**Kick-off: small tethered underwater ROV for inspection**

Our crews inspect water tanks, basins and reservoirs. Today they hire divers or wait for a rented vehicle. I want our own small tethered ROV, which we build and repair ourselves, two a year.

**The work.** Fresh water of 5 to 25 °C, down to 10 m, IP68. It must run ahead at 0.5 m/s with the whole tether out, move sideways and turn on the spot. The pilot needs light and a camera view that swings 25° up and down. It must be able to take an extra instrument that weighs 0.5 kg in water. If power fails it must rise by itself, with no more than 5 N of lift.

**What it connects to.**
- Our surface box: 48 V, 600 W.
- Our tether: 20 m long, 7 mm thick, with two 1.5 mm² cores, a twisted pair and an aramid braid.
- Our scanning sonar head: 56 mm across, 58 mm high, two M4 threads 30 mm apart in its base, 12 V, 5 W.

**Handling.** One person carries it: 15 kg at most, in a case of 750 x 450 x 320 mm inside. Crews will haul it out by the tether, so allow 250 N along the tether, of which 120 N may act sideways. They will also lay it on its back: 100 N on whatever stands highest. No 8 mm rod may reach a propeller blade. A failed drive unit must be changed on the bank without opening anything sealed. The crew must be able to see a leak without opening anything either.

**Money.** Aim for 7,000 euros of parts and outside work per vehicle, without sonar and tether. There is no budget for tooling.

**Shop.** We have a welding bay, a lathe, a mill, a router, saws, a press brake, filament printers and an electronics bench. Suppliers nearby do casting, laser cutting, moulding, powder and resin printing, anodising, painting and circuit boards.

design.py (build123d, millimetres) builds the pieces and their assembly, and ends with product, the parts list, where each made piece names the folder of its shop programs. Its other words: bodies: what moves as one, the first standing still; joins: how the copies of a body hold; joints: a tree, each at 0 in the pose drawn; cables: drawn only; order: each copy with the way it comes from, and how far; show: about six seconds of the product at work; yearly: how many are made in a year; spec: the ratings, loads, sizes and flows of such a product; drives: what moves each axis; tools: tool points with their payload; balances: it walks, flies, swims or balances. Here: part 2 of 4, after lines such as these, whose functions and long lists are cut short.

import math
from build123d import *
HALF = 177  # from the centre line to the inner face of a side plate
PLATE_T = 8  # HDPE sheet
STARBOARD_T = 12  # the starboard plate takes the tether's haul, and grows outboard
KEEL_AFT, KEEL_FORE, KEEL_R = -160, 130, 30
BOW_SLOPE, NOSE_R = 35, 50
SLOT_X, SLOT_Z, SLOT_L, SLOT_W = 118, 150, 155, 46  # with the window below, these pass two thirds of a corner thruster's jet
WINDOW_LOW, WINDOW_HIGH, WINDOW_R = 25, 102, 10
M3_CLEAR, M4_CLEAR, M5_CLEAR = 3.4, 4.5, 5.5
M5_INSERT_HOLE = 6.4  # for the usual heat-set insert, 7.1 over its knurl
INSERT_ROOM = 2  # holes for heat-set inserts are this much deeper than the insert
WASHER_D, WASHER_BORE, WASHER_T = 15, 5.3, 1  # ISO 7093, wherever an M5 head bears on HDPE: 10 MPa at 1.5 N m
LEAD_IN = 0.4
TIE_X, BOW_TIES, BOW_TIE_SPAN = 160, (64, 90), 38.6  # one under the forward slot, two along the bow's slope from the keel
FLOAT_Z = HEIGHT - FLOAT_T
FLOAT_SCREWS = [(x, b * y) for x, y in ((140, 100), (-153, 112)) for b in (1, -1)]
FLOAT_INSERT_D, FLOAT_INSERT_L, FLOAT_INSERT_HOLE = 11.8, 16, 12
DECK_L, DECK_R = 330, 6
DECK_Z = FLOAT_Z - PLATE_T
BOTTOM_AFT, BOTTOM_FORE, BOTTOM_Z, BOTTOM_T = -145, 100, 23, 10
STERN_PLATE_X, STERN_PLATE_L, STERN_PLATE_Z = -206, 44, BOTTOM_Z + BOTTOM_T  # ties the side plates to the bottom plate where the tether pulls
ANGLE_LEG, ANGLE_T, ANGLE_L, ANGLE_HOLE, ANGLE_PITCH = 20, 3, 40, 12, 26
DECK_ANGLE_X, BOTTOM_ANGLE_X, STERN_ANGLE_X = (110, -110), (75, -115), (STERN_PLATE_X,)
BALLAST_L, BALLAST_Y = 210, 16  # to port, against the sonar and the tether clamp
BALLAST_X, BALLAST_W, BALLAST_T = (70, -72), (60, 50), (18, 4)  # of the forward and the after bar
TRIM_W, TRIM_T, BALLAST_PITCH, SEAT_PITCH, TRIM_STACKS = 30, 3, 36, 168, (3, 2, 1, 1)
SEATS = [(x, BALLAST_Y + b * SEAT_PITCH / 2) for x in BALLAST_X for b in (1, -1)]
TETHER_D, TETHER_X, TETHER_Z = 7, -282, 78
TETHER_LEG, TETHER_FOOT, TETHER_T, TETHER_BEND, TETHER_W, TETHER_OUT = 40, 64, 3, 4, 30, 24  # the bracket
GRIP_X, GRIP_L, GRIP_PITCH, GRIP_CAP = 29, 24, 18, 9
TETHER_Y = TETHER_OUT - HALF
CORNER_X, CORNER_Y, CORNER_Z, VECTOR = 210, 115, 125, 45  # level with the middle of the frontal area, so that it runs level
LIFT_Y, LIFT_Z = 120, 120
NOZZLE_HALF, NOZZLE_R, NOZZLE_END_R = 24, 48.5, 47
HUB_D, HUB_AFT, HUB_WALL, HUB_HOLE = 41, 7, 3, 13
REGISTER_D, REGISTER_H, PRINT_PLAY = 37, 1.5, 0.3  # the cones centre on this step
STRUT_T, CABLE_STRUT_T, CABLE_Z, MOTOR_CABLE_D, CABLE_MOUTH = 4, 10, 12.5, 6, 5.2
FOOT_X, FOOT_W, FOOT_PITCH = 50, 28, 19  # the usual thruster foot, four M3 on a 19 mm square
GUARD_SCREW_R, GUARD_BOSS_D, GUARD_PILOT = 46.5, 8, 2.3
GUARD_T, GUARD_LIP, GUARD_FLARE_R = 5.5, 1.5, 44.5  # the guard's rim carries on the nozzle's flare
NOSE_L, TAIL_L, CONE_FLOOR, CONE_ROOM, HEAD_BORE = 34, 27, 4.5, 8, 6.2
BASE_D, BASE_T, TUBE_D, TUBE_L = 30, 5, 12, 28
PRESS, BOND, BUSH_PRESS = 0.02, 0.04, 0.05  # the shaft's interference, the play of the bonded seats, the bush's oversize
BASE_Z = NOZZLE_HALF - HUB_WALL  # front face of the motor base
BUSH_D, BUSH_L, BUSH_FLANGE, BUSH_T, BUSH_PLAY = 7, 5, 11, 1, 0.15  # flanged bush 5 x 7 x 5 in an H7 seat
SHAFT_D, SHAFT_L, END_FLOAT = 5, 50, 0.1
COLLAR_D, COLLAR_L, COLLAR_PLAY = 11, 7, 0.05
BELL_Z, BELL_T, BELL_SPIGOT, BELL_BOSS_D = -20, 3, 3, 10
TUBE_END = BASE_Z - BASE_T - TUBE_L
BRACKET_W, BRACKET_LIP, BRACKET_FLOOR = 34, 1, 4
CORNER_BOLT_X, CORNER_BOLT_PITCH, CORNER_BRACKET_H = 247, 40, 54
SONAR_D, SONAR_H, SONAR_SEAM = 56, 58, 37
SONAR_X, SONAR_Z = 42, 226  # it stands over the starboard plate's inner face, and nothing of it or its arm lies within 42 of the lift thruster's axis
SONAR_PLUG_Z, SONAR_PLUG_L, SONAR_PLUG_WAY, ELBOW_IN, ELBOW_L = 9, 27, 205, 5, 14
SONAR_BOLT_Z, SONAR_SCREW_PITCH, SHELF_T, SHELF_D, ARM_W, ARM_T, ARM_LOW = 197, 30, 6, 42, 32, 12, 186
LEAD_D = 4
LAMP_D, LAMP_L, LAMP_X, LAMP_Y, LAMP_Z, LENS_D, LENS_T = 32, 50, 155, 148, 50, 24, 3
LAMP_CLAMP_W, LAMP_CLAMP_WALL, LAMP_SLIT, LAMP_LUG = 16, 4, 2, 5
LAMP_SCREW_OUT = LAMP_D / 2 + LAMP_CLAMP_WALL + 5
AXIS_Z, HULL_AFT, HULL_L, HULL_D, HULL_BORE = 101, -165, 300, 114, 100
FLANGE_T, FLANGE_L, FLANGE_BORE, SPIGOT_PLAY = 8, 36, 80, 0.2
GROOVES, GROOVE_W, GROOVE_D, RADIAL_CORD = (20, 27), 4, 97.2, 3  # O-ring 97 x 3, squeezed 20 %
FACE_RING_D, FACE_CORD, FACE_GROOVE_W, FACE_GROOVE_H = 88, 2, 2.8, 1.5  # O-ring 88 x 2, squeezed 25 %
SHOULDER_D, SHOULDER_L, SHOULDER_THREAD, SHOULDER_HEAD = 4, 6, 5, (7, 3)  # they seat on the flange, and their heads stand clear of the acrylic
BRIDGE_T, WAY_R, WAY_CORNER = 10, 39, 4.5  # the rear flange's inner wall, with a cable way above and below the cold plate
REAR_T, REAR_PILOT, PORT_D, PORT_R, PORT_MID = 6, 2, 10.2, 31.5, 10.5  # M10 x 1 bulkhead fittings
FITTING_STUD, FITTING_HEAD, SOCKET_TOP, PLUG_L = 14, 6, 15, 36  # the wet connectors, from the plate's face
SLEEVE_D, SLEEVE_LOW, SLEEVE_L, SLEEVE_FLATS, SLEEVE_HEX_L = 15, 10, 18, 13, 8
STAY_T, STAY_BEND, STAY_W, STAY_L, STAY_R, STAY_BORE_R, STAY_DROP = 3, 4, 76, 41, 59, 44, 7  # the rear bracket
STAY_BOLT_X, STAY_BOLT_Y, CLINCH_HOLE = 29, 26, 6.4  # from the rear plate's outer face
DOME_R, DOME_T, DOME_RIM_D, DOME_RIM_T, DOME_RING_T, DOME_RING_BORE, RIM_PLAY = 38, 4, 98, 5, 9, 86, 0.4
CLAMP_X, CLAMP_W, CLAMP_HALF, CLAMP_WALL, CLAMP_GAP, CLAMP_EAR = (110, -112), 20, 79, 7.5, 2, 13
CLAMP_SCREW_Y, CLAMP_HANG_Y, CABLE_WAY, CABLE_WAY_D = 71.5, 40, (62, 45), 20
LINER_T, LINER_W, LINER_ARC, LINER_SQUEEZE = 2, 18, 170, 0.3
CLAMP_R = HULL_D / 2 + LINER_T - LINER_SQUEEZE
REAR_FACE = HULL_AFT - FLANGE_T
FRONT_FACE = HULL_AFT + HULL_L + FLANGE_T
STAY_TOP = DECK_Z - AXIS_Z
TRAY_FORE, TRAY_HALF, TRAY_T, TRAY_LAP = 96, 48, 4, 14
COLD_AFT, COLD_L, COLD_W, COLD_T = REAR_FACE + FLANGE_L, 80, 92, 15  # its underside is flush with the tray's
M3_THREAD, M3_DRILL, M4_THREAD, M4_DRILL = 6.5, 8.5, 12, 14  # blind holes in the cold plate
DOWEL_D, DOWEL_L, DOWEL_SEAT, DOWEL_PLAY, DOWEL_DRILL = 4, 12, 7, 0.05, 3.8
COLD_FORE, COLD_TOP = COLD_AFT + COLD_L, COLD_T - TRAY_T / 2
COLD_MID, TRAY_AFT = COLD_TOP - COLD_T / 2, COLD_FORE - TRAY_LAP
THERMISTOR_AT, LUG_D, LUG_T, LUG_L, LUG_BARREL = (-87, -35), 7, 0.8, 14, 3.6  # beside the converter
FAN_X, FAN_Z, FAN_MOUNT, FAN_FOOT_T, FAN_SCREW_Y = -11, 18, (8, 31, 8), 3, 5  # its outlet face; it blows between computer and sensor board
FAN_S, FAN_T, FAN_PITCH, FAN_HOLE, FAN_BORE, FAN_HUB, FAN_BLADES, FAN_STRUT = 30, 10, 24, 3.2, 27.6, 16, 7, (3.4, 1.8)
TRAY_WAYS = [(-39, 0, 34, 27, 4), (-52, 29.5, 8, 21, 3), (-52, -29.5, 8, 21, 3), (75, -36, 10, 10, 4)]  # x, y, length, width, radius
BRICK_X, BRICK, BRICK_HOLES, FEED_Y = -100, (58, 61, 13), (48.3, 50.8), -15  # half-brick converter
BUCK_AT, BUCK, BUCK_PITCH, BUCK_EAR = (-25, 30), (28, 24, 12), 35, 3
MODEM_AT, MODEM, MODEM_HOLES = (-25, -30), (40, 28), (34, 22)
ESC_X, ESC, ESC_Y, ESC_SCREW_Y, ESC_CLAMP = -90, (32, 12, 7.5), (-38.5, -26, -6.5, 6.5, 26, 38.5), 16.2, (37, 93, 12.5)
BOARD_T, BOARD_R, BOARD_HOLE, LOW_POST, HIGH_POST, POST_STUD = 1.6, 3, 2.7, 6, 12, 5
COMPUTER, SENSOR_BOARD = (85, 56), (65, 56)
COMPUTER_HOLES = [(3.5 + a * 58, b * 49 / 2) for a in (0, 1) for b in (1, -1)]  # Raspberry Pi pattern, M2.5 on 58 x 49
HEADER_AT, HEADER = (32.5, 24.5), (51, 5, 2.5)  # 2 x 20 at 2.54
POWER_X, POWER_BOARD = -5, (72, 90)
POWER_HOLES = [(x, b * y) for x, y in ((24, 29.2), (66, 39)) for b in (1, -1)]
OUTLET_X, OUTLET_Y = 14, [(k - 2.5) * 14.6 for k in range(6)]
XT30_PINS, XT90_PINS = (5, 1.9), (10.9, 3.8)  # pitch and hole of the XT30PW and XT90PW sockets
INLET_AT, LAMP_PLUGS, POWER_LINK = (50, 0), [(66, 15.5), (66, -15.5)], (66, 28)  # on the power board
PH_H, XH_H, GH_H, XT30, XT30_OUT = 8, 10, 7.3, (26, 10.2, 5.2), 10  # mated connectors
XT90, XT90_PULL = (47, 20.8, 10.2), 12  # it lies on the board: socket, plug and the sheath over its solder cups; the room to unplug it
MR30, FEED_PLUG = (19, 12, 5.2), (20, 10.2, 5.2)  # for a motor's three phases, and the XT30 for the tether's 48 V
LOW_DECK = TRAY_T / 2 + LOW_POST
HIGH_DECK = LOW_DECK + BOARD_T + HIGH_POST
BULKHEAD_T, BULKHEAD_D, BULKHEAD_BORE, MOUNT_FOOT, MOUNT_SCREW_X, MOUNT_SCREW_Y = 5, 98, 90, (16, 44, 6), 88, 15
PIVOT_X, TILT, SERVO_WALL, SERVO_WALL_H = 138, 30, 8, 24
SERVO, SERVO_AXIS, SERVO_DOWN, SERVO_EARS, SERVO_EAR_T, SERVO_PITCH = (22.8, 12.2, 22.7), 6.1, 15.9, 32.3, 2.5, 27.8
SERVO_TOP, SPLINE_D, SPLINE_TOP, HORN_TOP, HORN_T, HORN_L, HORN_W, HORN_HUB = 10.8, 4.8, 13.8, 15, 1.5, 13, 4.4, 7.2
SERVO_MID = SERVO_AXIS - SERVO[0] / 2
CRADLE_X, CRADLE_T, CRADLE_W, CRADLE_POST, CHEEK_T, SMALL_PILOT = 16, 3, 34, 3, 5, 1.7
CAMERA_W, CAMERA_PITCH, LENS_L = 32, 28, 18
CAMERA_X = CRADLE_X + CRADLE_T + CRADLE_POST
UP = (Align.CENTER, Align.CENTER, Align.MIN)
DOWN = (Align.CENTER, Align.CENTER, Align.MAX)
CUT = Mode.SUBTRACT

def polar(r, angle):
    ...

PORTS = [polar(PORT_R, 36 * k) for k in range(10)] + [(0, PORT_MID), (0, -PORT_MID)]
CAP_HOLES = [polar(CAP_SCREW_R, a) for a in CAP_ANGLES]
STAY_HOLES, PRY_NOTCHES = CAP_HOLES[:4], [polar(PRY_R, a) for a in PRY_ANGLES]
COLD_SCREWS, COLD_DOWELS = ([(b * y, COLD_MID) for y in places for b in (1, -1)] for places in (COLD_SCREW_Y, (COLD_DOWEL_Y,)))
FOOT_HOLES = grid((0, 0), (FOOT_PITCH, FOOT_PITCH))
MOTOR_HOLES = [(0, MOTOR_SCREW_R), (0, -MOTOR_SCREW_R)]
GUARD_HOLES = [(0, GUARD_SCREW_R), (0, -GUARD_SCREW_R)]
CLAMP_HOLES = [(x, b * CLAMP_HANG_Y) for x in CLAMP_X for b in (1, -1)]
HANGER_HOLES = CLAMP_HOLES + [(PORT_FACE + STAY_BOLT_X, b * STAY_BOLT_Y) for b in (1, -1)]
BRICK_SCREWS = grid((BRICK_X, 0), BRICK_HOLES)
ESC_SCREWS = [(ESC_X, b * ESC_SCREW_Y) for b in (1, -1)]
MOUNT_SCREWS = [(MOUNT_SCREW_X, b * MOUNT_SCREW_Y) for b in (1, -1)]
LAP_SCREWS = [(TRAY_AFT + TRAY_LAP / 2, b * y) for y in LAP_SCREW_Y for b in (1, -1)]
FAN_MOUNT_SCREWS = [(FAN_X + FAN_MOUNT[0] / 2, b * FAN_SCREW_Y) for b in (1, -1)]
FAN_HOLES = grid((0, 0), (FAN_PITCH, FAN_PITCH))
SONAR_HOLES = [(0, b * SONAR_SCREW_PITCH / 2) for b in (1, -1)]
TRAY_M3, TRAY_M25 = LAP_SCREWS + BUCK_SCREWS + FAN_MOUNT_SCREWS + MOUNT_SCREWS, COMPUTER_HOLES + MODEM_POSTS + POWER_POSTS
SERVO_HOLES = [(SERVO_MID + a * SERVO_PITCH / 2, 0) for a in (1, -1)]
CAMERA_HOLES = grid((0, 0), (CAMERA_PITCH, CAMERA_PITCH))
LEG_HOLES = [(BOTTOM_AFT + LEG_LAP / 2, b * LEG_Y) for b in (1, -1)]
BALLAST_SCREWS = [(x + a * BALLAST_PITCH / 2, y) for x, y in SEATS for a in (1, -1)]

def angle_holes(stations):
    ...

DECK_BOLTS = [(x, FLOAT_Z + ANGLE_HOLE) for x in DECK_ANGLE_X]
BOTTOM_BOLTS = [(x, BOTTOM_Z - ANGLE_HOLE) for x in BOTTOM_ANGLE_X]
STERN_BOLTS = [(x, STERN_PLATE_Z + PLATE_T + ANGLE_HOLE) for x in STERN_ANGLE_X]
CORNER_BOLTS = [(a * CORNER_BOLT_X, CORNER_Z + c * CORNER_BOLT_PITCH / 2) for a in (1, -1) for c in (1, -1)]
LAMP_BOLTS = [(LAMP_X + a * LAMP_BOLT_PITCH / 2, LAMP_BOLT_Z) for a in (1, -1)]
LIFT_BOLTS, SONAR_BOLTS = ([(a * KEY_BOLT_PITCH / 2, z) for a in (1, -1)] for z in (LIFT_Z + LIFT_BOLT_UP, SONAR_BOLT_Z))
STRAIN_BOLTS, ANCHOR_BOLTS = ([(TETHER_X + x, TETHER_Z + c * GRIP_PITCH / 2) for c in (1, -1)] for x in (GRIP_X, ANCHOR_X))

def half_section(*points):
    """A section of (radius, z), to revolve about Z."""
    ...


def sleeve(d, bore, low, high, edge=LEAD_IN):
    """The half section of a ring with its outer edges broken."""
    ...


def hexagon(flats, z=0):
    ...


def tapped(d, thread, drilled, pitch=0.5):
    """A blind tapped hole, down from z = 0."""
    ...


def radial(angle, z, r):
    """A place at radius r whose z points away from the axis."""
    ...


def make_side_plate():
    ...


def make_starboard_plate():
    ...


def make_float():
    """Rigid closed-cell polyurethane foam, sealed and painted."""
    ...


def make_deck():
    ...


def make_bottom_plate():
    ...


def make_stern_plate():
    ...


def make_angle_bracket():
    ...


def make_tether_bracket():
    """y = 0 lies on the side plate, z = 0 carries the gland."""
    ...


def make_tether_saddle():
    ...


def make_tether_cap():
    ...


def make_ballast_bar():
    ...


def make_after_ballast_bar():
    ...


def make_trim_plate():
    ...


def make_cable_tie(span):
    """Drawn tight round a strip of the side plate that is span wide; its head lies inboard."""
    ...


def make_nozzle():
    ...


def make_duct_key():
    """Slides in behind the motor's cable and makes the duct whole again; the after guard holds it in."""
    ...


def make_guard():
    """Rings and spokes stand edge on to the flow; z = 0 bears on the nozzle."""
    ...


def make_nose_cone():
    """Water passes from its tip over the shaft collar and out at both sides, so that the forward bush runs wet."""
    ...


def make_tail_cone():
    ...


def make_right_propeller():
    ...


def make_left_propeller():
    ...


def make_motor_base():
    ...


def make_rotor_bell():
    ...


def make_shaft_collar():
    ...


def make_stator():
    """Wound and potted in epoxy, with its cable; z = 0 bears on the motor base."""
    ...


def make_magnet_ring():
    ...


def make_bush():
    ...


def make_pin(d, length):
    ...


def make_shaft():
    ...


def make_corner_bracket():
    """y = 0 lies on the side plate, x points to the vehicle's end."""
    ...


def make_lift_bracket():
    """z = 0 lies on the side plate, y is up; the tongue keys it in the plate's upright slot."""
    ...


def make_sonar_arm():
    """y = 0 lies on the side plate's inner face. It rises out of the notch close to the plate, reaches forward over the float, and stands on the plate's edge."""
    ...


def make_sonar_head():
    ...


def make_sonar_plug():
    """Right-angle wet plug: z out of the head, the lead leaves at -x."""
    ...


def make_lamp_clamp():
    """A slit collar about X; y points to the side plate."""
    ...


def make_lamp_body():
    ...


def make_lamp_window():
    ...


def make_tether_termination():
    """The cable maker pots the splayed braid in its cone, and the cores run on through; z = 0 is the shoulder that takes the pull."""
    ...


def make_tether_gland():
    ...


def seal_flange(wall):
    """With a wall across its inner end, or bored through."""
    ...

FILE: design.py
def flange_ways():
    """The cable ways in the rear flange's wall, which leave a bridge as high as the cold plate."""
    with BuildSketch() as ways:
        Circle(WAY_R)
        with Locations((0, COLD_MID)):
            Rectangle(FLANGE_BORE, COLD_T, mode=CUT)
        fillet(ways.vertices(), WAY_CORNER)
    return ways.sketch


def make_rear_flange():
    """The cold plate butts on its bridge, where the anodising is masked."""
    with BuildPart() as flange:
        add(seal_flange(BRIDGE_T))
        extrude(flange_ways(), FLANGE_L, dir=(0, 0, 1), mode=CUT)
        with Locations(*COLD_SCREWS):
            Hole(M4_CLEAR / 2)
        with Locations(*COLD_DOWELS):
            Hole((DOWEL_D + DOWEL_PLAY) / 2)
    return flange.part


def make_rear_plate():
    r, pilot, top, e = HULL_D / 2, (FLANGE_BORE - SPIGOT_PLAY) / 2, REAR_T + REAR_PILOT, 0.5
    with BuildPart() as plate:
        revolve(half_section((0, 0), (r - e, 0), (r, e), (r, REAR_T - e), (r - e, REAR_T), (pilot, REAR_T), (pilot, top - LEAD_IN), (pilot - LEAD_IN, top), (0, top)), Axis.Z)
        with Locations(*PORTS):
            Hole(PORT_D / 2)
        with Locations(*CAP_HOLES):
            Hole(M3_CLEAR / 2)
    return plate.part


def stay_arch():
    """The rear bracket's web up to its bend, about the housing's axis."""
    with BuildSketch() as web:
        Circle(STAY_R)
        Rectangle(STAY_W, STAY_TOP - STAY_T - STAY_BEND, align=(Align.CENTER, Align.MIN))
        Circle(STAY_BORE_R, mode=CUT)
        with Locations((0, -STAY_DROP)):
            Rectangle(2 * STAY_R, STAY_R, align=(Align.CENTER, Align.MAX), mode=CUT)
        fillet(web.vertices().group_by(Axis.Y)[0], 3)
    return web.sketch


def make_rear_bracket():
    """Hangs the rear plate from the deck: it places and clocks the housing, and carries the electronics while the tube is off."""
    under, knee = STAY_TOP - STAY_T, STAY_TOP - STAY_T - STAY_BEND
    with BuildPart() as bracket:
        with BuildSketch(Plane.XZ):
            with Locations((STAY_BEND, knee)):
                Circle(STAY_BEND + STAY_T)
                Circle(STAY_BEND, mode=CUT)
                Rectangle(STAY_L, STAY_L, align=(Align.MAX, Align.MIN), mode=Mode.INTERSECT)
        extrude(amount=STAY_W / 2, both=True)
        with BuildSketch(Plane.YZ):
            add(stay_arch())
            with Locations(*STAY_HOLES):
                Circle(M3_CLEAR / 2, mode=CUT)
        extrude(amount=-STAY_T)
        with BuildSketch(Plane.XY.offset(under)) as flange:
            with Locations((STAY_BEND, 0)):
                Rectangle(STAY_L - STAY_BEND, STAY_W, align=(Align.MIN, Align.CENTER))
            fillet(flange.vertices().group_by(Axis.X)[-1], DECK_R)
            with Locations((STAY_BOLT_X, STAY_BOLT_Y), (STAY_BOLT_X, -STAY_BOLT_Y)):
                Circle(CLINCH_HOLE / 2, mode=CUT)
        extrude(amount=STAY_T)
    return bracket.part


def make_dome_ring():
    r, seat, bore, e = HULL_D / 2, (DOME_RIM_D + RIM_PLAY) / 2, DOME_RING_BORE / 2, 0.5
    with BuildPart() as ring:
        revolve(half_section((seat + e, 0), (r - e, 0), (r, e), (r, DOME_RING_T - e), (r - e, DOME_RING_T), (bore + e, DOME_RING_T), (bore, DOME_RING_T - e), (bore, DOME_RIM_T), (seat, DOME_RIM_T), (seat, e)), Axis.Z)
        with Locations(*CAP_HOLES):
            Hole(M3_CLEAR / 2)
    return ring.part


def make_dome():
    outer, rim = DOME_R + DOME_T, DOME_RIM_D / 2
    with BuildPart() as dome:
        with BuildSketch(Plane.XZ):
            with BuildLine():
                Polyline((DOME_R, DOME_RIM_T), (DOME_R, 0), (rim, 0), (rim, DOME_RIM_T - 0.5), (rim - 0.5, DOME_RIM_T), (outer, DOME_RIM_T))
                CenterArc((0, DOME_RIM_T), outer, 0, 90)
                Line((0, DOME_RIM_T + outer), (0, DOME_RIM_T + DOME_R))
                CenterArc((0, DOME_RIM_T), DOME_R, 0, 90)
            make_face()
        revolve(axis=Axis.Z)
    return dome.part


def bulkhead_fitting(top_d, top):
    """An M10 x 1 fitting with a face seal under its flange, which bears at z = 0; a 14 mm socket goes over it between its neighbours."""
    with BuildPart() as fitting:
        revolve(sleeve(10, 0, -FITTING_STUD, 1, 0.6), Axis.Z)
        revolve(sleeve(top_d, 0, 1, top, 0.6), Axis.Z)
        Cylinder(16.4 / 2, 2, align=UP)
        extrude(hexagon(14), FITTING_HEAD)
        revolve(half_section((5, 0), (7, 0), (7, 1.15), (5, 1.15)), Axis.Z, mode=CUT)
    return fitting.part


def keyed_insert(play):
    """The nose of a wet plug, with the flat that keys it in its socket."""
    with BuildSketch(Plane.XY.offset(SOCKET_TOP)) as sketch:
        Circle(4 + play)
        with Locations((3 + play, 0)):
            Rectangle(8, 8, align=(Align.MIN, Align.CENTER), mode=CUT)
    return sketch.sketch


def make_wet_socket():
    """Sealed in itself, with potted tails on the dry side; its contacts are not drawn"""
    with BuildPart() as socket:
        add(bulkhead_fitting(12, SOCKET_TOP))
        extrude(keyed_insert(0.1), -6.5, mode=CUT)
    return socket.part


def make_wet_plug(cable):
    """In its socket's coordinates: moulded on its cable, and locked by an M12 x 1 sleeve with flutes and a hexagon."""
    top = SLEEVE_LOW + SLEEVE_L
    with BuildPart() as plug:
        revolve(sleeve(SLEEVE_D, 0, SLEEVE_LOW, top - SLEEVE_HEX_L, 0.6), Axis.Z)
        with Locations((0, 0, SOCKET_TOP)):
            Cylinder(12 / 2, SOCKET_TOP - SLEEVE_LOW, align=DOWN, mode=CUT)
        with PolarLocations(SLEEVE_D / 2 + 0.5, 12):
            Cylinder(1, top, align=UP, mode=CUT)
        extrude(hexagon(SLEEVE_FLATS, top), -SLEEVE_HEX_L)
        revolve(half_section((0, top), (5.5, top), (5.5, top + 2), (cable / 2 + 1, PLUG_L), (0, PLUG_L)), Axis.Z)
        extrude(keyed_insert(0), -6)
    return plug.part


def make_vent_plug():
    """Its plug is turned by a 5 mm key."""
    with BuildPart() as vent:
        add(bulkhead_fitting(9, FITTING_HEAD + 2))
        revolve(sleeve(13.5, 0, FITTING_HEAD + 0.5, SLEEVE_LOW, 0.6), Axis.Z)
        extrude(hexagon(5, SLEEVE_LOW), -3, mode=CUT)
    return vent.part


def make_depth_sensor():
    with BuildPart() as sensor:
        add(bulkhead_fitting(13, SLEEVE_LOW))
        with Locations((0, 0, SLEEVE_LOW)):
            Hole(2, 2)
    return sensor.part


def make_upper_clamp():
    top = DECK_Z - AXIS_Z
    with BuildPart() as clamp:
        with BuildSketch() as face:
            with Locations((0, CLAMP_GAP / 2)):
                Rectangle(2 * CLAMP_HALF, top - CLAMP_GAP / 2, align=(Align.CENTER, Align.MIN))
            fillet(face.vertices().group_by(Axis.Y)[-1], 15)
            Circle(CLAMP_R, mode=CUT)
            with Locations(*[(b * CABLE_WAY[0], CABLE_WAY[1]) for b in (1, -1)]):
                Circle(CABLE_WAY_D / 2, mode=CUT)
        extrude(amount=CLAMP_W / 2, both=True)
        fillet(clamp.edges().filter_by(GeomType.CIRCLE).filter_by(lambda e: abs(e.radius - CABLE_WAY_D / 2) < 0.01), 1.5)
        with Locations(*[(b * CLAMP_HALF, CABLE_WAY[1]) for b in (1, -1)]):  # cables snap in from the side, with their plugs on
            Box(2 * (CLAMP_HALF - CABLE_WAY[0]), CABLE_MOUTH, CLAMP_W, mode=CUT)
        with Locations(*[Plane.XZ.offset(-top) * Pos(b * CLAMP_HANG_Y, 0) for b in (1, -1)]):
            Cylinder(M5_INSERT_HOLE / 2, 8 + INSERT_ROOM, align=UP, mode=CUT)
        with Locations(*[Plane.XZ.offset(-CLAMP_GAP / 2) * Pos(b * CLAMP_SCREW_Y, 0) for b in (1, -1)]):
            Cylinder(M5_INSERT_HOLE / 2, 10 + INSERT_ROOM, align=DOWN, mode=CUT)
    return clamp.part


def make_lower_clamp():
    with BuildPart() as clamp:
        with BuildSketch():
            Circle(CLAMP_R + CLAMP_WALL)
            RectangleRounded(2 * CLAMP_HALF, 2 * CLAMP_EAR + CLAMP_GAP, 2)
            Circle(CLAMP_R, mode=CUT)
            with Locations((0, -CLAMP_GAP / 2)):
                Rectangle(3 * CLAMP_HALF, CLAMP_HALF, align=(Align.CENTER, Align.MIN), mode=CUT)
        extrude(amount=CLAMP_W / 2, both=True)
        with Locations(*[Plane.XZ * Pos(b * CLAMP_SCREW_Y, 0) for b in (1, -1)]):
            Hole(M5_CLEAR / 2)
    return clamp.part


def make_clamp_liner():
    with BuildPart() as liner:
        with BuildSketch(Plane.XZ):
            with Locations((HULL_D / 2 + LINER_T / 2, 0)):
                Rectangle(LINER_T, LINER_W)
        revolve(axis=Axis.Z, revolution_arc=LINER_ARC)
    return liner.part


# ================================================================ electronics
def make_cold_plate():
    """Carries the main converter on top and the speed controllers below, and butts on the rear flange; all three lie on thermal paste."""
    under = -TRAY_T / 2
    with BuildPart() as plate:
        with Locations((COLD_AFT, 0, under)):
            Box(COLD_L, COLD_W, COLD_T, align=(Align.MIN, Align.CENTER, Align.MIN))
        with Locations((TRAY_AFT, 0, 0)):  # rebate for the tray
            Box(TRAY_LAP, COLD_W, TRAY_T, align=(Align.MIN, Align.CENTER, Align.CENTER), mode=CUT)
        with Locations(*LAP_SCREWS):
            Hole(M3_CLEAR / 2)
        with Locations(*[Pos(*p, COLD_TOP) for p in (*BRICK_SCREWS, THERMISTOR_AT)], *[Pos(*p, under) * Rot(180, 0, 0) for p in ESC_SCREWS]):
            add(tapped(3, M3_THREAD, M3_DRILL), mode=CUT)
        with Locations(*[Pos(COLD_AFT, *p) * Rot(0, -90, 0) for p in COLD_SCREWS]):
            add(tapped(4, M4_THREAD, M4_DRILL, 0.7), mode=CUT)
        with Locations(*[Pos(COLD_AFT, *p) * Rot(0, -90, 0) for p in COLD_DOWELS]):  # reamed, with the drilled core below
            add(tapped(DOWEL_D - PRESS, DOWEL_SEAT + 1, DOWEL_SEAT + 2, DOWEL_D - PRESS - DOWEL_DRILL), mode=CUT)
    return plate.part


def tray_plan():
    with BuildSketch() as plan:
        with Locations((TRAY_AFT, 0)):
            RectangleRounded(TRAY_FORE - TRAY_AFT, 2 * TRAY_HALF, 1, align=(Align.MIN, Align.CENTER))
        for x, y, length, width, r in TRAY_WAYS:
            with Locations((x, y)):
                RectangleRounded(length, width, r, mode=CUT)
    return plan.sketch


def make_tray():
    """Carries the boards and the camera; it lies in the cold plate's rebate."""
    with BuildPart() as tray:
        extrude(tray_plan(), TRAY_T / 2, both=True)
        with Locations(*TRAY_M3):
            Hole(3 / 2)
        with Locations(*TRAY_M25):
            Hole(2.5 / 2)
    return tray.part


def make_fan_mount():
    """x = 0 carries the fan, z = 0 lies on the tray."""
    axis = FAN_Z - TRAY_T / 2
    with BuildPart() as mount:
        Box(*FAN_MOUNT, align=(Align.MIN, Align.CENTER, Align.MIN))
        with Locations((0, 0, FAN_FOOT_T)):
            Box(2 * FAN_MOUNT[0], 2 * FAN_SCREW_Y + HEAD_BORE, FAN_MOUNT[2], align=UP, mode=CUT)
        with Locations(*[(x - FAN_X, y) for x, y in FAN_MOUNT_SCREWS]):
            Hole(M3_CLEAR / 2)
        with Locations(*[Plane.YZ * Pos(b * FAN_PITCH / 2, axis - FAN_PITCH / 2) for b in (1, -1)]):
            Hole(GUARD_PILOT / 2)
    return mount.part


def make_fan_frame():
    """The air leaves at z = 0, the leads at -y."""
    with BuildPart() as frame:
        with BuildSketch():
            RectangleRounded(FAN_S, FAN_S, 2.5)
            Circle(FAN_BORE / 2, mode=CUT)
            with Locations(*FAN_HOLES):
                Circle(FAN_HOLE / 2, mode=CUT)
        extrude(amount=FAN_T)
        with BuildSketch():
            Circle(FAN_HUB / 2)
            with PolarLocations(0, 3, start_angle=-90):
                Rectangle(FAN_BORE / 2 + 0.5, FAN_STRUT[0], align=(Align.MIN, Align.CENTER))
        extrude(amount=FAN_STRUT[1])
    return frame.part


def make_fan_rotor():
    low, high = FAN_STRUT[1] + 0.4, FAN_T - 0.5
    with BuildPart() as rotor:
        with Locations((0, 0, (low + high) / 2)):
            with PolarLocations((FAN_HUB + FAN_BORE) / 4, FAN_BLADES):
                Box(FAN_HUB / 2 + 1, high - low + 1, 0.8, rotation=(45, 0, 0))
            Cylinder(FAN_BORE / 2 - 0.5, high - low, mode=Mode.INTERSECT)
            Cylinder(FAN_HUB / 2, high - low)
    return rotor.part


def make_thermistor():
    """A bead potted in the barrel of a ring lug; its lead leaves at +x."""
    with BuildPart() as lug:
        with BuildSketch():
            Circle(LUG_D / 2)
            Rectangle(LUG_L, LUG_BARREL, align=(Align.MIN, Align.CENTER))
            Circle(M3_CLEAR / 2, mode=CUT)
        extrude(amount=LUG_T)
        with Locations(Plane.YZ.offset(LUG_L) * Pos(0, (LUG_T + LUG_BARREL) / 2)):
            Cylinder(LUG_BARREL / 2, LUG_L - LUG_D + 1, align=DOWN)
    return lug.part


def make_controller_clamp():
    """A cage that presses the six speed controllers on the cold plate, and stands just clear of it; z = 0 is the plate's face."""
    pairs, pair_w = [(a + b) / 2 for a, b in zip(ESC_Y[::2], ESC_Y[1::2])], 2 * ESC_Y[3] + ESC[1] + PRINT_PLAY
    with BuildPart() as clamp:
        with Locations((0, 0, ESC_CLAMP[2])):
            Box(ESC_CLAMP[0], ESC_CLAMP[1], ESC_CLAMP[2] - PRINT_PLAY, align=DOWN)
        chamfer(clamp.edges().filter_by(Axis.X).group_by(Axis.Z)[-1], 4)
        with Locations(*[(0, y) for y in pairs]):
            Box(ESC[0] + PRINT_PLAY, pair_w, ESC[2], align=UP, mode=CUT)
            Box(ESC_CLAMP[0], pair_w, MR30[2] + PRINT_PLAY, align=(Align.MAX, Align.CENTER, Align.MIN), mode=CUT)  # aft, for the motors' plugs
        with Locations(*[(0, y) for y in ESC_Y]):
            Box(ESC_CLAMP[0], ESC[1] - 2.5, ESC[2], align=UP, mode=CUT)  # ways for the leads
            Box(ESC[0] - 10, ESC[1] - 6, ESC_CLAMP[2], align=UP, mode=CUT)
        with GridLocations(0, 2 * ESC_SCREW_Y, 1, 2):
            Hole(M3_CLEAR / 2)
    return clamp.part


def make_camera_mount():
    """The ring steadies the tray's front end in the tube, the wall carries the tilt servo; the origin lies on the tilt axis."""
    ring, under = TRAY_FORE - PIVOT_X, -TRAY_T / 2
    with BuildPart() as mount:
        with BuildSketch(Plane.YZ.offset(ring)):
            Circle(BULKHEAD_D / 2)
            Circle(BULKHEAD_BORE / 2, mode=CUT)
            with Locations((0, (TRAY_T - MOUNT_FOOT[2]) / 2 + under)):
                Rectangle(BULKHEAD_BORE + 2, MOUNT_FOOT[2] + TRAY_T)
        extrude(amount=BULKHEAD_T)
        chamfer(mount.faces().sort_by(Axis.X)[-1].outer_wire().edges(), 1)
        with Locations((ring - MOUNT_FOOT[0] / 2, 0, under)):
            Box(*MOUNT_FOOT, align=DOWN)
        with BuildSketch(Plane.XZ):
            with Locations((1, 0)):
                Circle(SERVO_WALL_H / 2)
                Rectangle(1 - ring, SERVO_WALL_H, align=(Align.MAX, Align.CENTER))
            with Locations((SERVO_MID, -(SERVO[1] + 0.5) / 2)):  # open at the top: the servo drops in with its lead on
                Rectangle(SERVO[0] + 0.5, SERVO_WALL_H, align=(Align.CENTER, Align.MIN), mode=CUT)
            with Locations(*SERVO_HOLES):
                Circle(SMALL_PILOT / 2, mode=CUT)
            with Locations((ring, under - MOUNT_FOOT[2])):  # room to draw the XT90's plug
                Rectangle(XT90_PULL, SERVO_WALL_H, align=(Align.MIN, Align.MAX), mode=CUT)
        extrude(amount=SERVO_WALL)
        with Locations(*[(x - PIVOT_X, y, under) for x, y in MOUNT_SCREWS]):
            Cylinder(M3_CLEAR / 2, MOUNT_FOOT[2], align=DOWN, mode=CUT)
    return mount.part


def horn_outline(play, z):
    with BuildSketch(Plane.XY.offset(z)) as sketch:
        Circle(HORN_HUB / 2 + play)
        with Locations((HORN_L / 2, 0)):
            SlotOverall(HORN_L + 2 * play, HORN_W + 2 * play)
    return sketch.sketch


def make_camera_cradle():
    """In the servo's coordinates: the cheek takes the horn in a pocket, the front carries the camera."""
    cheek = HORN_TOP - HORN_T
    with BuildPart() as cradle:
        with BuildSketch(Plane.XY.offset(cheek)):
            Circle(8)
            Polygon((0, -8), (CRADLE_X, -12), (CRADLE_X, 12), (0, 8), align=None)
        extrude(amount=CHEEK_T)
        with BuildSketch(Plane.YZ.offset(CRADLE_X)):
            with Locations((0, (cheek + CHEEK_T - CRADLE_W / 2) / 2)):
                RectangleRounded(CRADLE_W, cheek + CHEEK_T + CRADLE_W / 2, 3)
            with Locations((-3, 0)):
                RectangleRounded(CAMERA_PITCH + 4, 20, 2, mode=CUT)
        extrude(amount=CRADLE_T)
        with Locations(*[Plane.YZ.offset(CRADLE_X + CRADLE_T) * Pos(*p) for p in CAMERA_HOLES]):
            Cylinder(2.6, CRADLE_POST, align=UP)
            Cylinder(SMALL_PILOT / 2, 2 * CRADLE_POST, mode=CUT)
        extrude(horn_outline(0.1, cheek), HORN_T, mode=CUT)
        with Locations((0, 0, cheek)):
            Cylinder(1.2, CHEEK_T, align=UP, mode=CUT)
    return cradle.part


def make_servo_case():
    with BuildPart() as case:
        with BuildSketch(Plane.XY.offset(-SERVO_DOWN)):
            with Locations((SERVO_MID, 0)):
                RectangleRounded(SERVO[0], SERVO[1], 0.6)
        extrude(amount=SERVO[2])
        with BuildSketch():
            with Locations((SERVO_MID, 0)):
                RectangleRounded(SERVO_EARS, SERVO[1], 1)
            with Locations(*SERVO_HOLES):
                Circle(1.2, mode=CUT)
        extrude(amount=SERVO_EAR_T)
        Cylinder(5.8, SERVO_TOP, align=UP)
        with Locations((-6.6, 0)):
            Cylinder(2.8, SERVO_TOP, align=UP)
        with Locations((0, 0, SERVO_TOP)):
            Hole(SPLINE_D / 2 + 0.05, 2)
    return case.part


def make_servo_output():
    with BuildPart() as output:
        with Locations((0, 0, SPLINE_TOP)):
            Cylinder(SPLINE_D / 2, SPLINE_TOP - SERVO_TOP + 2, align=DOWN)
            Hole(2 / 2, 4.2)
    return output.part


def make_servo_horn():
    with BuildPart() as horn:
        extrude(horn_outline(0, HORN_TOP - HORN_T), HORN_T)
        revolve(half_section((0, SERVO_TOP + 0.5), (HORN_HUB / 2, SERVO_TOP + 0.5), (HORN_HUB / 2, HORN_TOP), (0, HORN_TOP)), Axis.Z)
        Cylinder(SPLINE_D / 2, SPLINE_TOP, align=UP, mode=CUT)  # 21-tooth spline
        Hole(1.1)
    return horn.part


def bare_board(length, width, holes, hole=BOARD_HOLE):
    """x runs from the after edge, y from the middle."""
    with BuildPart() as board:
        with BuildSketch():
            RectangleRounded(length, width, BOARD_R, align=(Align.MIN, Align.CENTER))
            with Locations(*holes):
                Circle(hole / 2, mode=CUT)
        extrude(amount=BOARD_T)
    return board.part

def make_power_board():
    with BuildPart() as board:
        add(bare_board(*POWER_BOARD, POWER_HOLES))
        for sockets, (pitch, hole) in (([(OUTLET_X, y) for y in OUTLET_Y], XT30_PINS), ([INLET_AT], XT90_PINS)):
            with Locations(*sockets), GridLocations(0, pitch, 1, 2):
                Hole(hole / 2)
    return board.part


def make_sensor_board():
    return bare_board(*SENSOR_BOARD, COMPUTER_HOLES)


def make_computer():
    with BuildPart() as computer:
        add(bare_board(*COMPUTER, COMPUTER_HOLES))
        for x, y, size in ((76.5, 17.8, (21, 16, 13.5)), (78.5, -1, (17, 13, 16)), (78.5, -19, (17, 13, 16)), (29, 4, (15, 15, 6)), (45, 4, (10, 15, 1.2)), (*HEADER_AT, HEADER)):
            with Locations((x, y, BOARD_T)):  # network jack, two USB stacks, processor with its sink, memory, header
                Box(*size, align=UP)
    return computer.part


def make_tether_interface():
    with BuildPart() as modem:
        with BuildSketch():
            RectangleRounded(*MODEM, 2)
            with GridLocations(*MODEM_HOLES, 2, 2):
                Circle(BOARD_HOLE / 2, mode=CUT)
        extrude(amount=BOARD_T)
        for x, size in ((-12, (7, 14, 8)), (0, (12, 18, 4)), (12, (7, 14, 8))):
            with Locations((x, 0, BOARD_T)):  # line and supply plug, modem, network plug
                Box(*size, align=UP)
    return modem.part


def make_camera():
    with BuildPart() as camera:
        with BuildSketch():
            RectangleRounded(CAMERA_W, CAMERA_W, 2)
            with Locations(*CAMERA_HOLES):
                Circle(1.2, mode=CUT)
        extrude(amount=BOARD_T)
        Box(16, 16, BOARD_T + 6, align=UP)
        revolve(sleeve(14, 0, BOARD_T, BOARD_T + LENS_L, 1), Axis.Z)
        with Locations((0, 0, BOARD_T + LENS_L)):
            Hole(4, 1)
        with Locations((-13, 4, 0)):  # socket of its USB lead
            Box(4, 9, 3, align=DOWN)
    return camera.part


def make_main_converter():
    with BuildPart() as brick:
        with BuildSketch():
            RectangleRounded(*BRICK[:2], 2)
            with GridLocations(*BRICK_HOLES, 2, 2):
                Circle(M3_CLEAR / 2, mode=CUT)
        extrude(amount=BRICK[2])
        with Locations((0, 0, 3)):  # input and output terminals
            Box(BRICK[0] + 10, 16, BRICK[2] - 3, align=UP)
    return brick.part


def make_logic_converter():
    with BuildPart() as buck:
        with BuildSketch():
            SlotCenterToCenter(BUCK_PITCH, 7)
            with GridLocations(BUCK_PITCH, 0, 2, 1):
                Circle(M3_CLEAR / 2, mode=CUT)
        extrude(amount=BUCK_EAR)
        with BuildSketch():
            RectangleRounded(*BUCK[:2], 2)
        extrude(amount=BUCK[2])
    return buck.part


def block(size, edge=0.8):
    with BuildPart() as part:
        Box(*size, align=UP)
        chamfer(part.faces().sort_by(Axis.Z)[-1].edges(), edge)
    return part.part


def make_wire_connector(ways, pitch, height):
    """A JST header with its keyed plug in it; the pins stand along y."""
    width, depth = (ways + 0.95) * pitch, 2.25 * pitch
    with BuildPart() as connector:
        Box(depth, width, height - 2, align=UP)
        Box(depth - 1, width - 1, height, align=UP)
        with Locations((depth / 2, 0, 2)):
            Box(1, (ways - 1) * pitch - 0.8, height, align=UP, mode=CUT)
    return connector.part


def make_latched_connector(ways):
    """A JST GH header with its latched plug in it, 1.25 from pin to pin; the pins stand along y."""
    width = 1.25 * ways + 3.25
    with BuildPart() as connector:
        Box(4.25, width, 4.2, align=UP)
        Box(3.2, width - 2, GH_H, align=UP)
        with Locations((2, 0, 4.2)):
            Box(1, 2, GH_H - 4.2, align=UP)
    return connector.part


def make_power_connector(size):
    """A socket with its plug in it, lying along x and keyed by two cut corners; they lie at -y, and mark an XT's minus pole."""
    with BuildPart() as connector:
        Box(*size, align=UP)
        chamfer(connector.edges().filter_by(Axis.X).group_by(Axis.Y)[0], min(size) / 4)
    return connector.part


# ================================================================ fasteners and seals
def make_cap_screw(d, length):
    head, key = {2: (3.8, 1.5), 2.5: (4.5, 2), 3: (5.5, 2.5), 4: (7, 3), 5: (8.5, 4)}[d]
    r, e = d / 2, 0.12 * d
    with BuildPart() as screw:
        revolve(half_section((0, -length), (r - e, -length), (r, e - length), (r, 0), (head / 2, 0), (head / 2, d - e), (head / 2 - e, d), (0, d)), Axis.Z)
        extrude(hexagon(key, d), -0.55 * d, mode=CUT)
    return screw.part


def domed_screw(d, length, head, high, tip):
    with BuildPart() as screw:
        with BuildSketch(Plane.XZ):
            with BuildLine():
                Polyline((0.2 * head, high), (0, high), (0, -length), (d / 2 - tip[0], -length), (d / 2, tip[1] - length), (d / 2, 0), (head / 2, 0), (head / 2, 0.2 * high))
                RadiusArc((head / 2, 0.2 * high), (0.2 * head, high), -0.55 * head)
            make_face()
        revolve(axis=Axis.Z)
    return screw.part


def make_button_screw(d, length):
    with BuildPart() as screw:
        add(domed_screw(d, length, 1.9 * d, 0.55 * d, (0.12 * d, 0.12 * d)))
        extrude(hexagon({3: 2, 4: 2.5, 5: 3}[d], d), -0.8 * d, mode=CUT)
    return screw.part


def make_lock_screw():
    """A shoulder screw; z = 0 is the shoulder's end."""
    head, high = SHOULDER_HEAD
    with BuildPart() as screw:
        revolve(sleeve(3, 0, -SHOULDER_THREAD, 1, 0.3), Axis.Z)
        Cylinder(SHOULDER_D / 2, SHOULDER_L, align=UP)
        revolve(sleeve(head, 0, SHOULDER_L, SHOULDER_L + high, 0.3), Axis.Z)
        extrude(hexagon(2, SHOULDER_L + high), -1.5, mode=CUT)
    return screw.part


def make_tapping_screw(d, length):
    high = 0.83 * d
    with BuildPart() as screw:
        add(domed_screw(d, length, 1.9 * d, high, (0.4 * d, 0.8 * d)))
        with Locations((0, 0, high)):
            for turn in (0, 90):
                Box(d, 0.22 * d, high, rotation=(0, 0, turn), mode=CUT)
    return screw.part


def make_nut(d, flats, high, collar=0):
    with BuildPart() as nut:
        extrude(hexagon(flats), high)
        if collar:
            revolve(sleeve(0.94 * flats, 0, 0, high + collar, 0.5), Axis.Z)
        Hole(d / 2)
    return nut.part


def make_ring(d, bore, low, high):
    """A washer, or a threaded insert as it sits in its hole; an insert's knurl is not drawn"""
    with BuildPart() as ring:
        with Locations((0, 0, low)):
            Cylinder(d / 2, high - low, align=UP)
        Hole(bore / 2)
    return ring.part


def make_clinch_nut():
    with BuildPart() as nut:
        Cylinder(8.7 / 2, 2, align=UP)
        Cylinder(CLINCH_HOLE / 2, 0.9, align=DOWN)
        Hole(5 / 2)
    return nut.part


def make_set_screw():
    with BuildPart() as screw:
        revolve(sleeve(3, 0, -3, 0, 0.35), Axis.Z)
        extrude(hexagon(1.5), -1.5, mode=CUT)
    return screw.part


def make_standoff(length):
    with BuildPart() as post:
        extrude(hexagon(5), length)
        revolve(sleeve(2.5, 0, -POST_STUD, 1, 0.3), Axis.Z)
        with Locations((0, 0, length)):
            Hole(2.5 / 2, 4.5)
    return post.part


def make_o_ring(bore, cord):
    with BuildPart() as ring:
        Torus((bore + cord) / 2, cord / 2)
    return ring.part


# ================================================================ places
def place(origin, z, x=None):
    return Plane(origin, x_dir=x, z_dir=z).location


def on_plate(b, x, z, out):
    """At side b (1 port, -1 starboard), out from the plate's inner face, pointing outboard."""
    return place((x, b * (HALF + out), z), (0, b, 0), (-b, 0, 0))


def on_outside(b, x, z):
    """On the plate's outer face."""
    return on_plate(b, x, z, PLATE_T if b > 0 else STARBOARD_T)


def on_tray(x, y, z):
    """Above or below the tray, pointing away from it."""
    return Pos(x, y, AXIS_Z + z) * (FLIP if z < 0 else Pos())


def corner_thruster(a, b):
    c, s = polar(1, VECTOR)
    return place((a * CORNER_X, b * CORNER_Y, CORNER_Z), (c, -a * b * s, 0), (a * s, b * c, 0))


def round_strip(x, z, slope):
    """A tie round a strip of the starboard plate that runs through x, z at this slope."""
    c, s = polar(1, slope)
    return place((x, -HALF - STARBOARD_T / 2, z), (c, 0, s), (s, 0, -c))


FLIP = Rot(180, 0, 0)
SIDES = (1, -1)
CORNERS = [(a, b) for a in (1, -1) for b in SIDES]
NAMES = ["bow port", "bow starboard", "stern port", "stern starboard", "lift port", "lift starboard"]
THRUSTERS = [corner_thruster(a, b) for a, b in CORNERS] + [place((0, b * LIFT_Y, LIFT_Z), (0, 0, 1), (0, b, 0)) for b in SIDES]
RIGHT_HANDED, LEFT_HANDED = (0, 1, 4), (2, 3, 5)  # parallel thrusters turn against each other, so their torques cancel ahead, sideways and up
GUARDS = [Pos(0, 0, NOZZLE_HALF), Pos(0, 0, -NOZZLE_HALF) * FLIP]
CONES = [Pos(0, 0, NOZZLE_HALF), Pos(0, 0, BELL_Z - HUB_WALL) * FLIP]
FOOT = Plane.YZ.offset(FOOT_X).location
COLLAR = Pos(0, 0, BASE_Z + BUSH_T + END_FLOAT)
DECK_ANGLES, STERN_ANGLES = ([place((x, b * HALF, z + PLATE_T), (0, 0, 1), (-b, 0, 0)) for b in SIDES for x in stations] for stations, z in ((DECK_ANGLE_X, DECK_Z), (STERN_ANGLE_X, STERN_PLATE_Z)))
BOTTOM_ANGLES = [place((x, b * HALF, BOTTOM_Z), (0, 0, -1), (b, 0, 0)) for b in SIDES for x in BOTTOM_ANGLE_X]
BLIND_BOLTS = [(b, *p) for b in SIDES for p in CORNER_BOLTS + LAMP_BOLTS] + [(b, *p) for b in SIDES for p in LIFT_BOLTS] + [(-1, *p) for p in SONAR_BOLTS]
NUT_BOLTS = [(b, *p) for b in SIDES for p in DECK_BOLTS + BOTTOM_BOLTS + STERN_BOLTS]
# where washers lie on the plates; each bolt's head bears on its washer
ANGLE_SEATS = [Pos(x, y, z) * FLIP for stations, z in ((DECK_ANGLE_X, DECK_Z), (STERN_ANGLE_X, STERN_PLATE_Z)) for x, y in angle_holes(stations)]
LEG_SEATS, LEG_NUT_SEATS = [Pos(x, y, STERN_PLATE_Z + PLATE_T) for x, y in LEG_HOLES], [Pos(x, y, BOTTOM_Z) * FLIP for x, y in LEG_HOLES]
BOTTOM_SEATS = [Pos(x, y, BOTTOM_Z + BOTTOM_T) for x, y in angle_holes(BOTTOM_ANGLE_X)]
FRAME_SEATS, BRACKET_SEATS = ([on_outside(*p) for p in bolts] for bolts in (NUT_BOLTS, BLIND_BOLTS))
FLOAT_SEATS, HANGER_SEATS = [Pos(x, y, DECK_Z) * FLIP for x, y in FLOAT_SCREWS], [Pos(x, y, FLOAT_Z) for x, y in HANGER_HOLES]
STRAIN_SEATS, CAP_SEATS = [on_outside(-1, *p) for p in STRAIN_BOLTS], [on_plate(-1, *p, -TETHER_OUT - GRIP_CAP) * FLIP for p in STRAIN_BOLTS]
ANCHOR_SEATS = [on_outside(-1, *p) for p in ANCHOR_BOLTS]
ON_WASHER = Pos(0, 0, WASHER_T)
TRIM_AT = [(x, y, BOTTOM_Z + BOTTOM_T + n * TRIM_T) for (x, y), count in zip(SEATS, TRIM_STACKS) for n in range(count)]
TIE_SPAN = SLOT_Z - SLOT_W / 2 - WINDOW_HIGH
BOW_STRIP = [round_strip(KEEL_FORE + x, z, BOW_SLOPE) * Pos(-BOW_TIE_SPAN / 2, 0) for x, z in (polar(d, BOW_SLOPE) for d in BOW_TIES)]
GRIP = place((TETHER_X + GRIP_X, TETHER_Y, TETHER_Z), (0, 1, 0), (1, 0, 0))
SONAR = Pos(SONAR_X, -HALF, SONAR_Z)
SONAR_SOCKET = SONAR * radial(SONAR_PLUG_WAY, SONAR_PLUG_Z, SONAR_D / 2) * Rot(0, 0, 90)
LAMPS = [place((LAMP_X, b * LAMP_Y, LAMP_Z), (1, 0, 0), (0, 1, 0)) for b in SIDES]
LAMP_CLAMPS = [place((LAMP_X, b * LAMP_Y, LAMP_Z), (0, 0, 1), (b, 0, 0)) for b in SIDES]
GLAND = place((TETHER_X, TETHER_Y, TETHER_Z), (-1, 0, 0), (0, 0, 1))
CLAMPS = [place((x, 0, AXIS_Z), (1, 0, 0), (0, 1, 0)) for x in CLAMP_X]
FLANGES = [place((REAR_FACE, 0, AXIS_Z), (1, 0, 0), (0, 1, 0)), place((FRONT_FACE, 0, AXIS_Z), (-1, 0, 0), (0, -1, 0))]
REAR = FLANGES[0] * Pos(0, 0, -REAR_T)
FRONT = FLANGES[1] * Rot(0, 180, 0)
SERVO_AT = place((PIVOT_X, 0, AXIS_Z), (0, 1, 0), (1, 0, 0))
CAMERA_AT = SERVO_AT * Plane.YZ.offset(CAMERA_X).location
FAN_AT = place((FAN_X, 0, AXIS_Z + FAN_Z), (-1, 0, 0), (0, 1, 0))
POWER_FACE = on_tray(POWER_X, 0, -LOW_DECK - BOARD_T)
SENSOR_FACE = on_tray(0, 0, HIGH_DECK + BOARD_T)
ESC_AFT, ESC_FORE, ESC_MID = ESC_X - ESC[0] / 2, ESC_X + ESC[0] / 2, -TRAY_T / 2 - ESC[2] / 2
BRICK_AFT, BRICK_FORE, BRICK_TOP = BRICK_X - BRICK[0] / 2 - 5, BRICK_X + BRICK[0] / 2 + 5, COLD_TOP + BRICK[2]
LEAK_Z, LEAK_PROBE = -46.5, (4, 12, 3)


def port(p):
    return REAR * Pos(*p) * FLIP


if __name__ == "__main__":
    angle, trim_plate = make_angle_bracket(), make_trim_plate()
    nozzle, duct_key, guard, nose, tail = make_nozzle(), make_duct_key(), make_guard(), make_nose_cone(), make_tail_cone()
    right, left = make_right_propeller(), make_left_propeller()
    base, bell, collar, stator, magnets, bush, shaft = make_motor_base(), make_rotor_bell(), make_shaft_collar(), make_stator(), make_magnet_ring(), make_bush(), make_shaft()
    corner_bracket, lift_bracket, lamp_clamp, lamp, window = make_corner_bracket(), make_lift_bracket(), make_lamp_clamp(), make_lamp_body(), make_lamp_window()
    upper_clamp, lower_clamp, liner = make_upper_clamp(), make_lower_clamp(), make_clamp_liner()
    wet_socket, motor_plug, lead_plug, port_nut = make_wet_socket(), make_wet_plug(MOTOR_CABLE_D), make_wet_plug(LEAD_D), make_nut(10, 14, 4)
    radial_ring, face_ring, port_ring = make_o_ring(97, RADIAL_CORD), make_o_ring(FACE_RING_D, FACE_CORD), make_o_ring(10, 1.5)
    m5x16, m5x20, m4x12 = make_button_screw(5, 16), make_button_screw(5, 20), make_button_screw(4, 12)
    m5x25, m4x20, lock_screw = make_cap_screw(5, 25), make_cap_screw(4, 20), make_lock_screw()
    long_bolt, leg_bolt, tether_bolt, m3x18, dowel = make_button_screw(5, 25), make_button_screw(5, 30), make_button_screw(5, 55), make_cap_screw(3, 18), make_pin(DOWEL_D, DOWEL_L)
    m3x8, m3x10, m3x12, m3x16, m25x5 = make_cap_screw(3, 8), make_cap_screw(3, 10), make_cap_screw(3, 12), make_cap_screw(3, 16), make_cap_screw(2.5, 5)
    guard_screw, servo_screw, small_screw, set_screw = make_tapping_screw(2.9, 13), make_tapping_screw(2.2, 9.5), make_tapping_screw(2.2, 6.5), make_set_screw()
    fan_screw = make_tapping_screw(2.9, 16)
    m5_nut, m4_nut = make_nut(5, 8, 4.7, 1.5), make_nut(4, 7, 3.2, 1.8)
    m3_insert, m5_insert, long_insert = make_ring(4, 3, -6, 0), make_ring(M5_INSERT_HOLE, 5, -8, 0), make_ring(M5_INSERT_HOLE, 5, -10, 0)
    float_insert, washer, clinch_nut, bow_tie = make_ring(FLOAT_INSERT_D, 5, 0, FLOAT_INSERT_L), make_ring(WASHER_D, WASHER_BORE, 0, WASHER_T), make_clinch_nut(), make_cable_tie(BOW_TIE_SPAN)
    low_post, high_post, controller = make_standoff(LOW_POST), make_standoff(HIGH_POST), block(ESC)
    xt30, ph2, xh2 = make_power_connector(XT30), make_wire_connector(2, 2, PH_H), make_wire_connector(2, 2.5, XH_H)
    mr30, ph5 = make_power_connector(MR30), make_wire_connector(5, 2, PH_H)
    tray_top = TRAY_T / 2
    assembly = Compound(children=[
        place((0, HALF + PLATE_T, 0), (0, -1, 0), (1, 0, 0)) * make_side_plate(),  # Side plate-1
        place((0, -HALF, 0), (0, -1, 0), (1, 0, 0)) * make_starboard_plate(),  # Starboard plate-1
        Pos(0, 0, FLOAT_Z) * make_float(),  # Float-1
        Pos(0, 0, DECK_Z) * make_deck(),  # Deck-1
        Pos(0, 0, BOTTOM_Z) * make_bottom_plate(),  # Bottom plate-1
        Pos(0, 0, STERN_PLATE_Z) * make_stern_plate(),  # Stern plate-1
        *[p * angle for p in DECK_ANGLES + STERN_ANGLES + BOTTOM_ANGLES],  # Angle bracket
        *[p * washer for p in ANGLE_SEATS],  # Angle washer
        *[p * ON_WASHER * m5x20 for p in ANGLE_SEATS],  # Angle bolt
        *[p * Pos(0, 0, -PLATE_T - ANGLE_T) * FLIP * m5_nut for p in ANGLE_SEATS],  # Angle nut
        *[p * washer for p in BOTTOM_SEATS],  # Bottom washer
        *[p * ON_WASHER * long_bolt for p in BOTTOM_SEATS],  # Bottom bolt
        *[p * Pos(0, 0, -BOTTOM_T - ANGLE_T) * FLIP * m5_nut for p in BOTTOM_SEATS],  # Bottom nut
        *[p * washer for p in LEG_SEATS + LEG_NUT_SEATS],  # Stern washer
        *[p * ON_WASHER * leg_bolt for p in LEG_SEATS],  # Stern bolt
        *[p * ON_WASHER * m5_nut for p in LEG_NUT_SEATS],  # Stern nut
        *[p * washer for p in FRAME_SEATS],  # Frame washer
        *[p * ON_WASHER * m5x20 for p, bolt in zip(FRAME_SEATS, NUT_BOLTS) if bolt[0] > 0],  # Frame bolt
        *[p * ON_WASHER * long_bolt for p, bolt in zip(FRAME_SEATS, NUT_BOLTS) if bolt[0] < 0],  # Starboard frame bolt
        *[on_plate(*p, -ANGLE_T) * FLIP * m5_nut for p in NUT_BOLTS],  # Frame nut
        round_strip(TIE_X, WINDOW_HIGH + TIE_SPAN / 2, 0) * make_cable_tie(TIE_SPAN),  # Cable tie-1
        *[p * bow_tie for p in BOW_STRIP],  # Bow cable tie
        *[Pos(x, y, FLOAT_Z) * float_insert for x, y in FLOAT_SCREWS],  # Float insert
        *[p * washer for p in FLOAT_SEATS],  # Float washer
        *[p * ON_WASHER * m5x20 for p in FLOAT_SEATS],  # Float screw
        Pos(BALLAST_X[0], BALLAST_Y, BOTTOM_Z) * make_ballast_bar(),  # Ballast bar-1
        Pos(BALLAST_X[1], BALLAST_Y, BOTTOM_Z) * make_after_ballast_bar(),  # After ballast bar-1
        *[Pos(*p) * trim_plate for p in TRIM_AT],  # Trim plate
        *[Pos(*p, BOTTOM_Z + BOTTOM_T + TRIM_STACKS[k // 2] * TRIM_T) * long_bolt for k, p in enumerate(BALLAST_SCREWS)],  # Ballast screw
        place((TETHER_X, -HALF, TETHER_Z), (1, 0, 0), (0, 0, -1)) * make_tether_bracket(),  # Tether bracket-1
        *[p * washer for p in ANCHOR_SEATS],  # Anchor washer
        *[p * ON_WASHER * long_bolt for p in ANCHOR_SEATS],  # Anchor bolt
        *[on_plate(-1, *p, -TETHER_T) * FLIP * m5_nut for p in ANCHOR_BOLTS],  # Anchor nut
        GRIP * Plane.YZ.offset(GRIP_L / 2).location * make_tether_termination(),  # Tether termination-1
        GLAND * make_tether_gland(),  # Tether gland-1
        GLAND * Pos(0, 0, -TETHER_T) * FLIP * make_nut(16, 22, 5),  # Gland nut-1
        GRIP * FLIP * make_tether_saddle(),  # Tether saddle-1
        GRIP * make_tether_cap(),  # Tether cap-1
        *[p * washer for p in STRAIN_SEATS + CAP_SEATS],  # Tether washer
        *[p * ON_WASHER * tether_bolt for p in STRAIN_SEATS],  # Tether bolt
        *[p * ON_WASHER * m5_nut for p in CAP_SEATS],  # Tether nut
        *[t * nozzle for t in THRUSTERS],  # Nozzle
        *[t * duct_key for t in THRUSTERS],  # Duct key
        *[t * FOOT * Pos(*p) * m3_insert for t in THRUSTERS for p in FOOT_HOLES],  # Foot insert
        *[t * FOOT * Pos(*p, BRACKET_FLOOR) * m3x10 for t in THRUSTERS for p in FOOT_HOLES],  # Foot screw
        *[t * g * guard for t in THRUSTERS for g in GUARDS],  # Guard
        *[t * g * Pos(*p, GUARD_T) * guard_screw for t in THRUSTERS for g in GUARDS for p in GUARD_HOLES],  # Guard screw
        *[t * CONES[0] * nose for t in THRUSTERS],  # Nose cone
        *[t * CONES[1] * tail for t in THRUSTERS],  # Tail cone
        *[t * CONES[0] * Pos(*p, CONE_FLOOR) * m3x12 for t in THRUSTERS for p in MOTOR_HOLES],  # Motor screw
        *[t * CONES[1] * Pos(*p, CONE_FLOOR) * m3x12 for t in THRUSTERS for p in MOTOR_HOLES],  # Propeller screw
        *[t * Pos(0, 0, BASE_Z) * base for t in THRUSTERS],  # Motor base
        *[t * Pos(0, 0, BASE_Z - BASE_T) * stator for t in THRUSTERS],  # Stator
        *[t * p * bush for t in THRUSTERS for p in (Pos(0, 0, BASE_Z), Pos(0, 0, TUBE_END) * FLIP)],  # Bush
        *[t * Pos(0, 0, BELL_Z) * bell for t in THRUSTERS],  # Rotor bell
        *[t * Pos(0, 0, BELL_Z + BELL_T) * magnets for t in THRUSTERS],  # Magnet ring
        *[t * Pos(0, 0, BELL_Z) * shaft for t in THRUSTERS],  # Shaft
        *[t * COLLAR * collar for t in THRUSTERS],  # Shaft collar
        *[t * COLLAR * radial(0, COLLAR_L / 2, SHAFT_D / 2 + 3) * set_screw for t in THRUSTERS],  # Set screw
        *[THRUSTERS[k] * Pos(0, 0, BELL_Z) * right for k in RIGHT_HANDED],  # Right propeller
        *[THRUSTERS[k] * Pos(0, 0, BELL_Z) * left for k in LEFT_HANDED],  # Left propeller
        *[place((a * CORNER_BOLT_X, b * HALF, CORNER_Z), (0, 0, -a * b), (a, 0, 0)) * corner_bracket for a, b in CORNERS],  # Corner bracket
        *[on_plate(b, 0, LIFT_Z, 0) * lift_bracket for b in SIDES],  # Lift bracket
        *[on_plate(*p, 0) * m5_insert for p in BLIND_BOLTS],  # Bracket insert
        *[p * washer for p in BRACKET_SEATS],  # Bracket washer
        *[p * ON_WASHER * m5x16 for p, bolt in zip(BRACKET_SEATS, BLIND_BOLTS) if bolt[0] > 0],  # Bracket bolt
        *[p * ON_WASHER * m5x20 for p, bolt in zip(BRACKET_SEATS, BLIND_BOLTS) if bolt[0] < 0],  # Starboard bracket bolt
        Pos(0, -HALF, 0) * make_sonar_arm(),  # Sonar arm-1
        SONAR * make_sonar_head(),  # Sonar head-1
        SONAR_SOCKET * make_sonar_plug(),  # Sonar plug-1
        *[SONAR * Pos(*p, -SHELF_T) * FLIP * m4x12 for p in SONAR_HOLES],  # Sonar screw
        *[p * lamp_clamp for p in LAMP_CLAMPS],  # Lamp clamp
        *[p * lamp for p in LAMPS],  # Lamp
        *[p * Pos(0, 0, LAMP_L / 2) * window for p in LAMPS],  # Lamp window
        *[p * Pos(0, -LAMP_SCREW_OUT, LAMP_LUG + LAMP_SLIT / 2) * m4x20 for p in LAMP_CLAMPS],  # Lamp screw
        *[p * Pos(0, -LAMP_SCREW_OUT, -LAMP_LUG - LAMP_SLIT / 2) * FLIP * m4_nut for p in LAMP_CLAMPS],  # Lamp nut
        *[p * upper_clamp for p in CLAMPS],  # Upper clamp
        *[p * lower_clamp for p in CLAMPS],  # Lower clamp
        *[p * Rot(0, 0, turn + 90 - LINER_ARC / 2) * liner for turn in (0, 180) for p in CLAMPS],  # Clamp liner
        *[Pos(x, y, DECK_Z) * m5_insert for x, y in CLAMP_HOLES],  # Hanger insert
        *[p * washer for p in HANGER_SEATS],  # Hanger washer
        *[p * ON_WASHER * m5x16 for p in HANGER_SEATS],  # Hanger screw
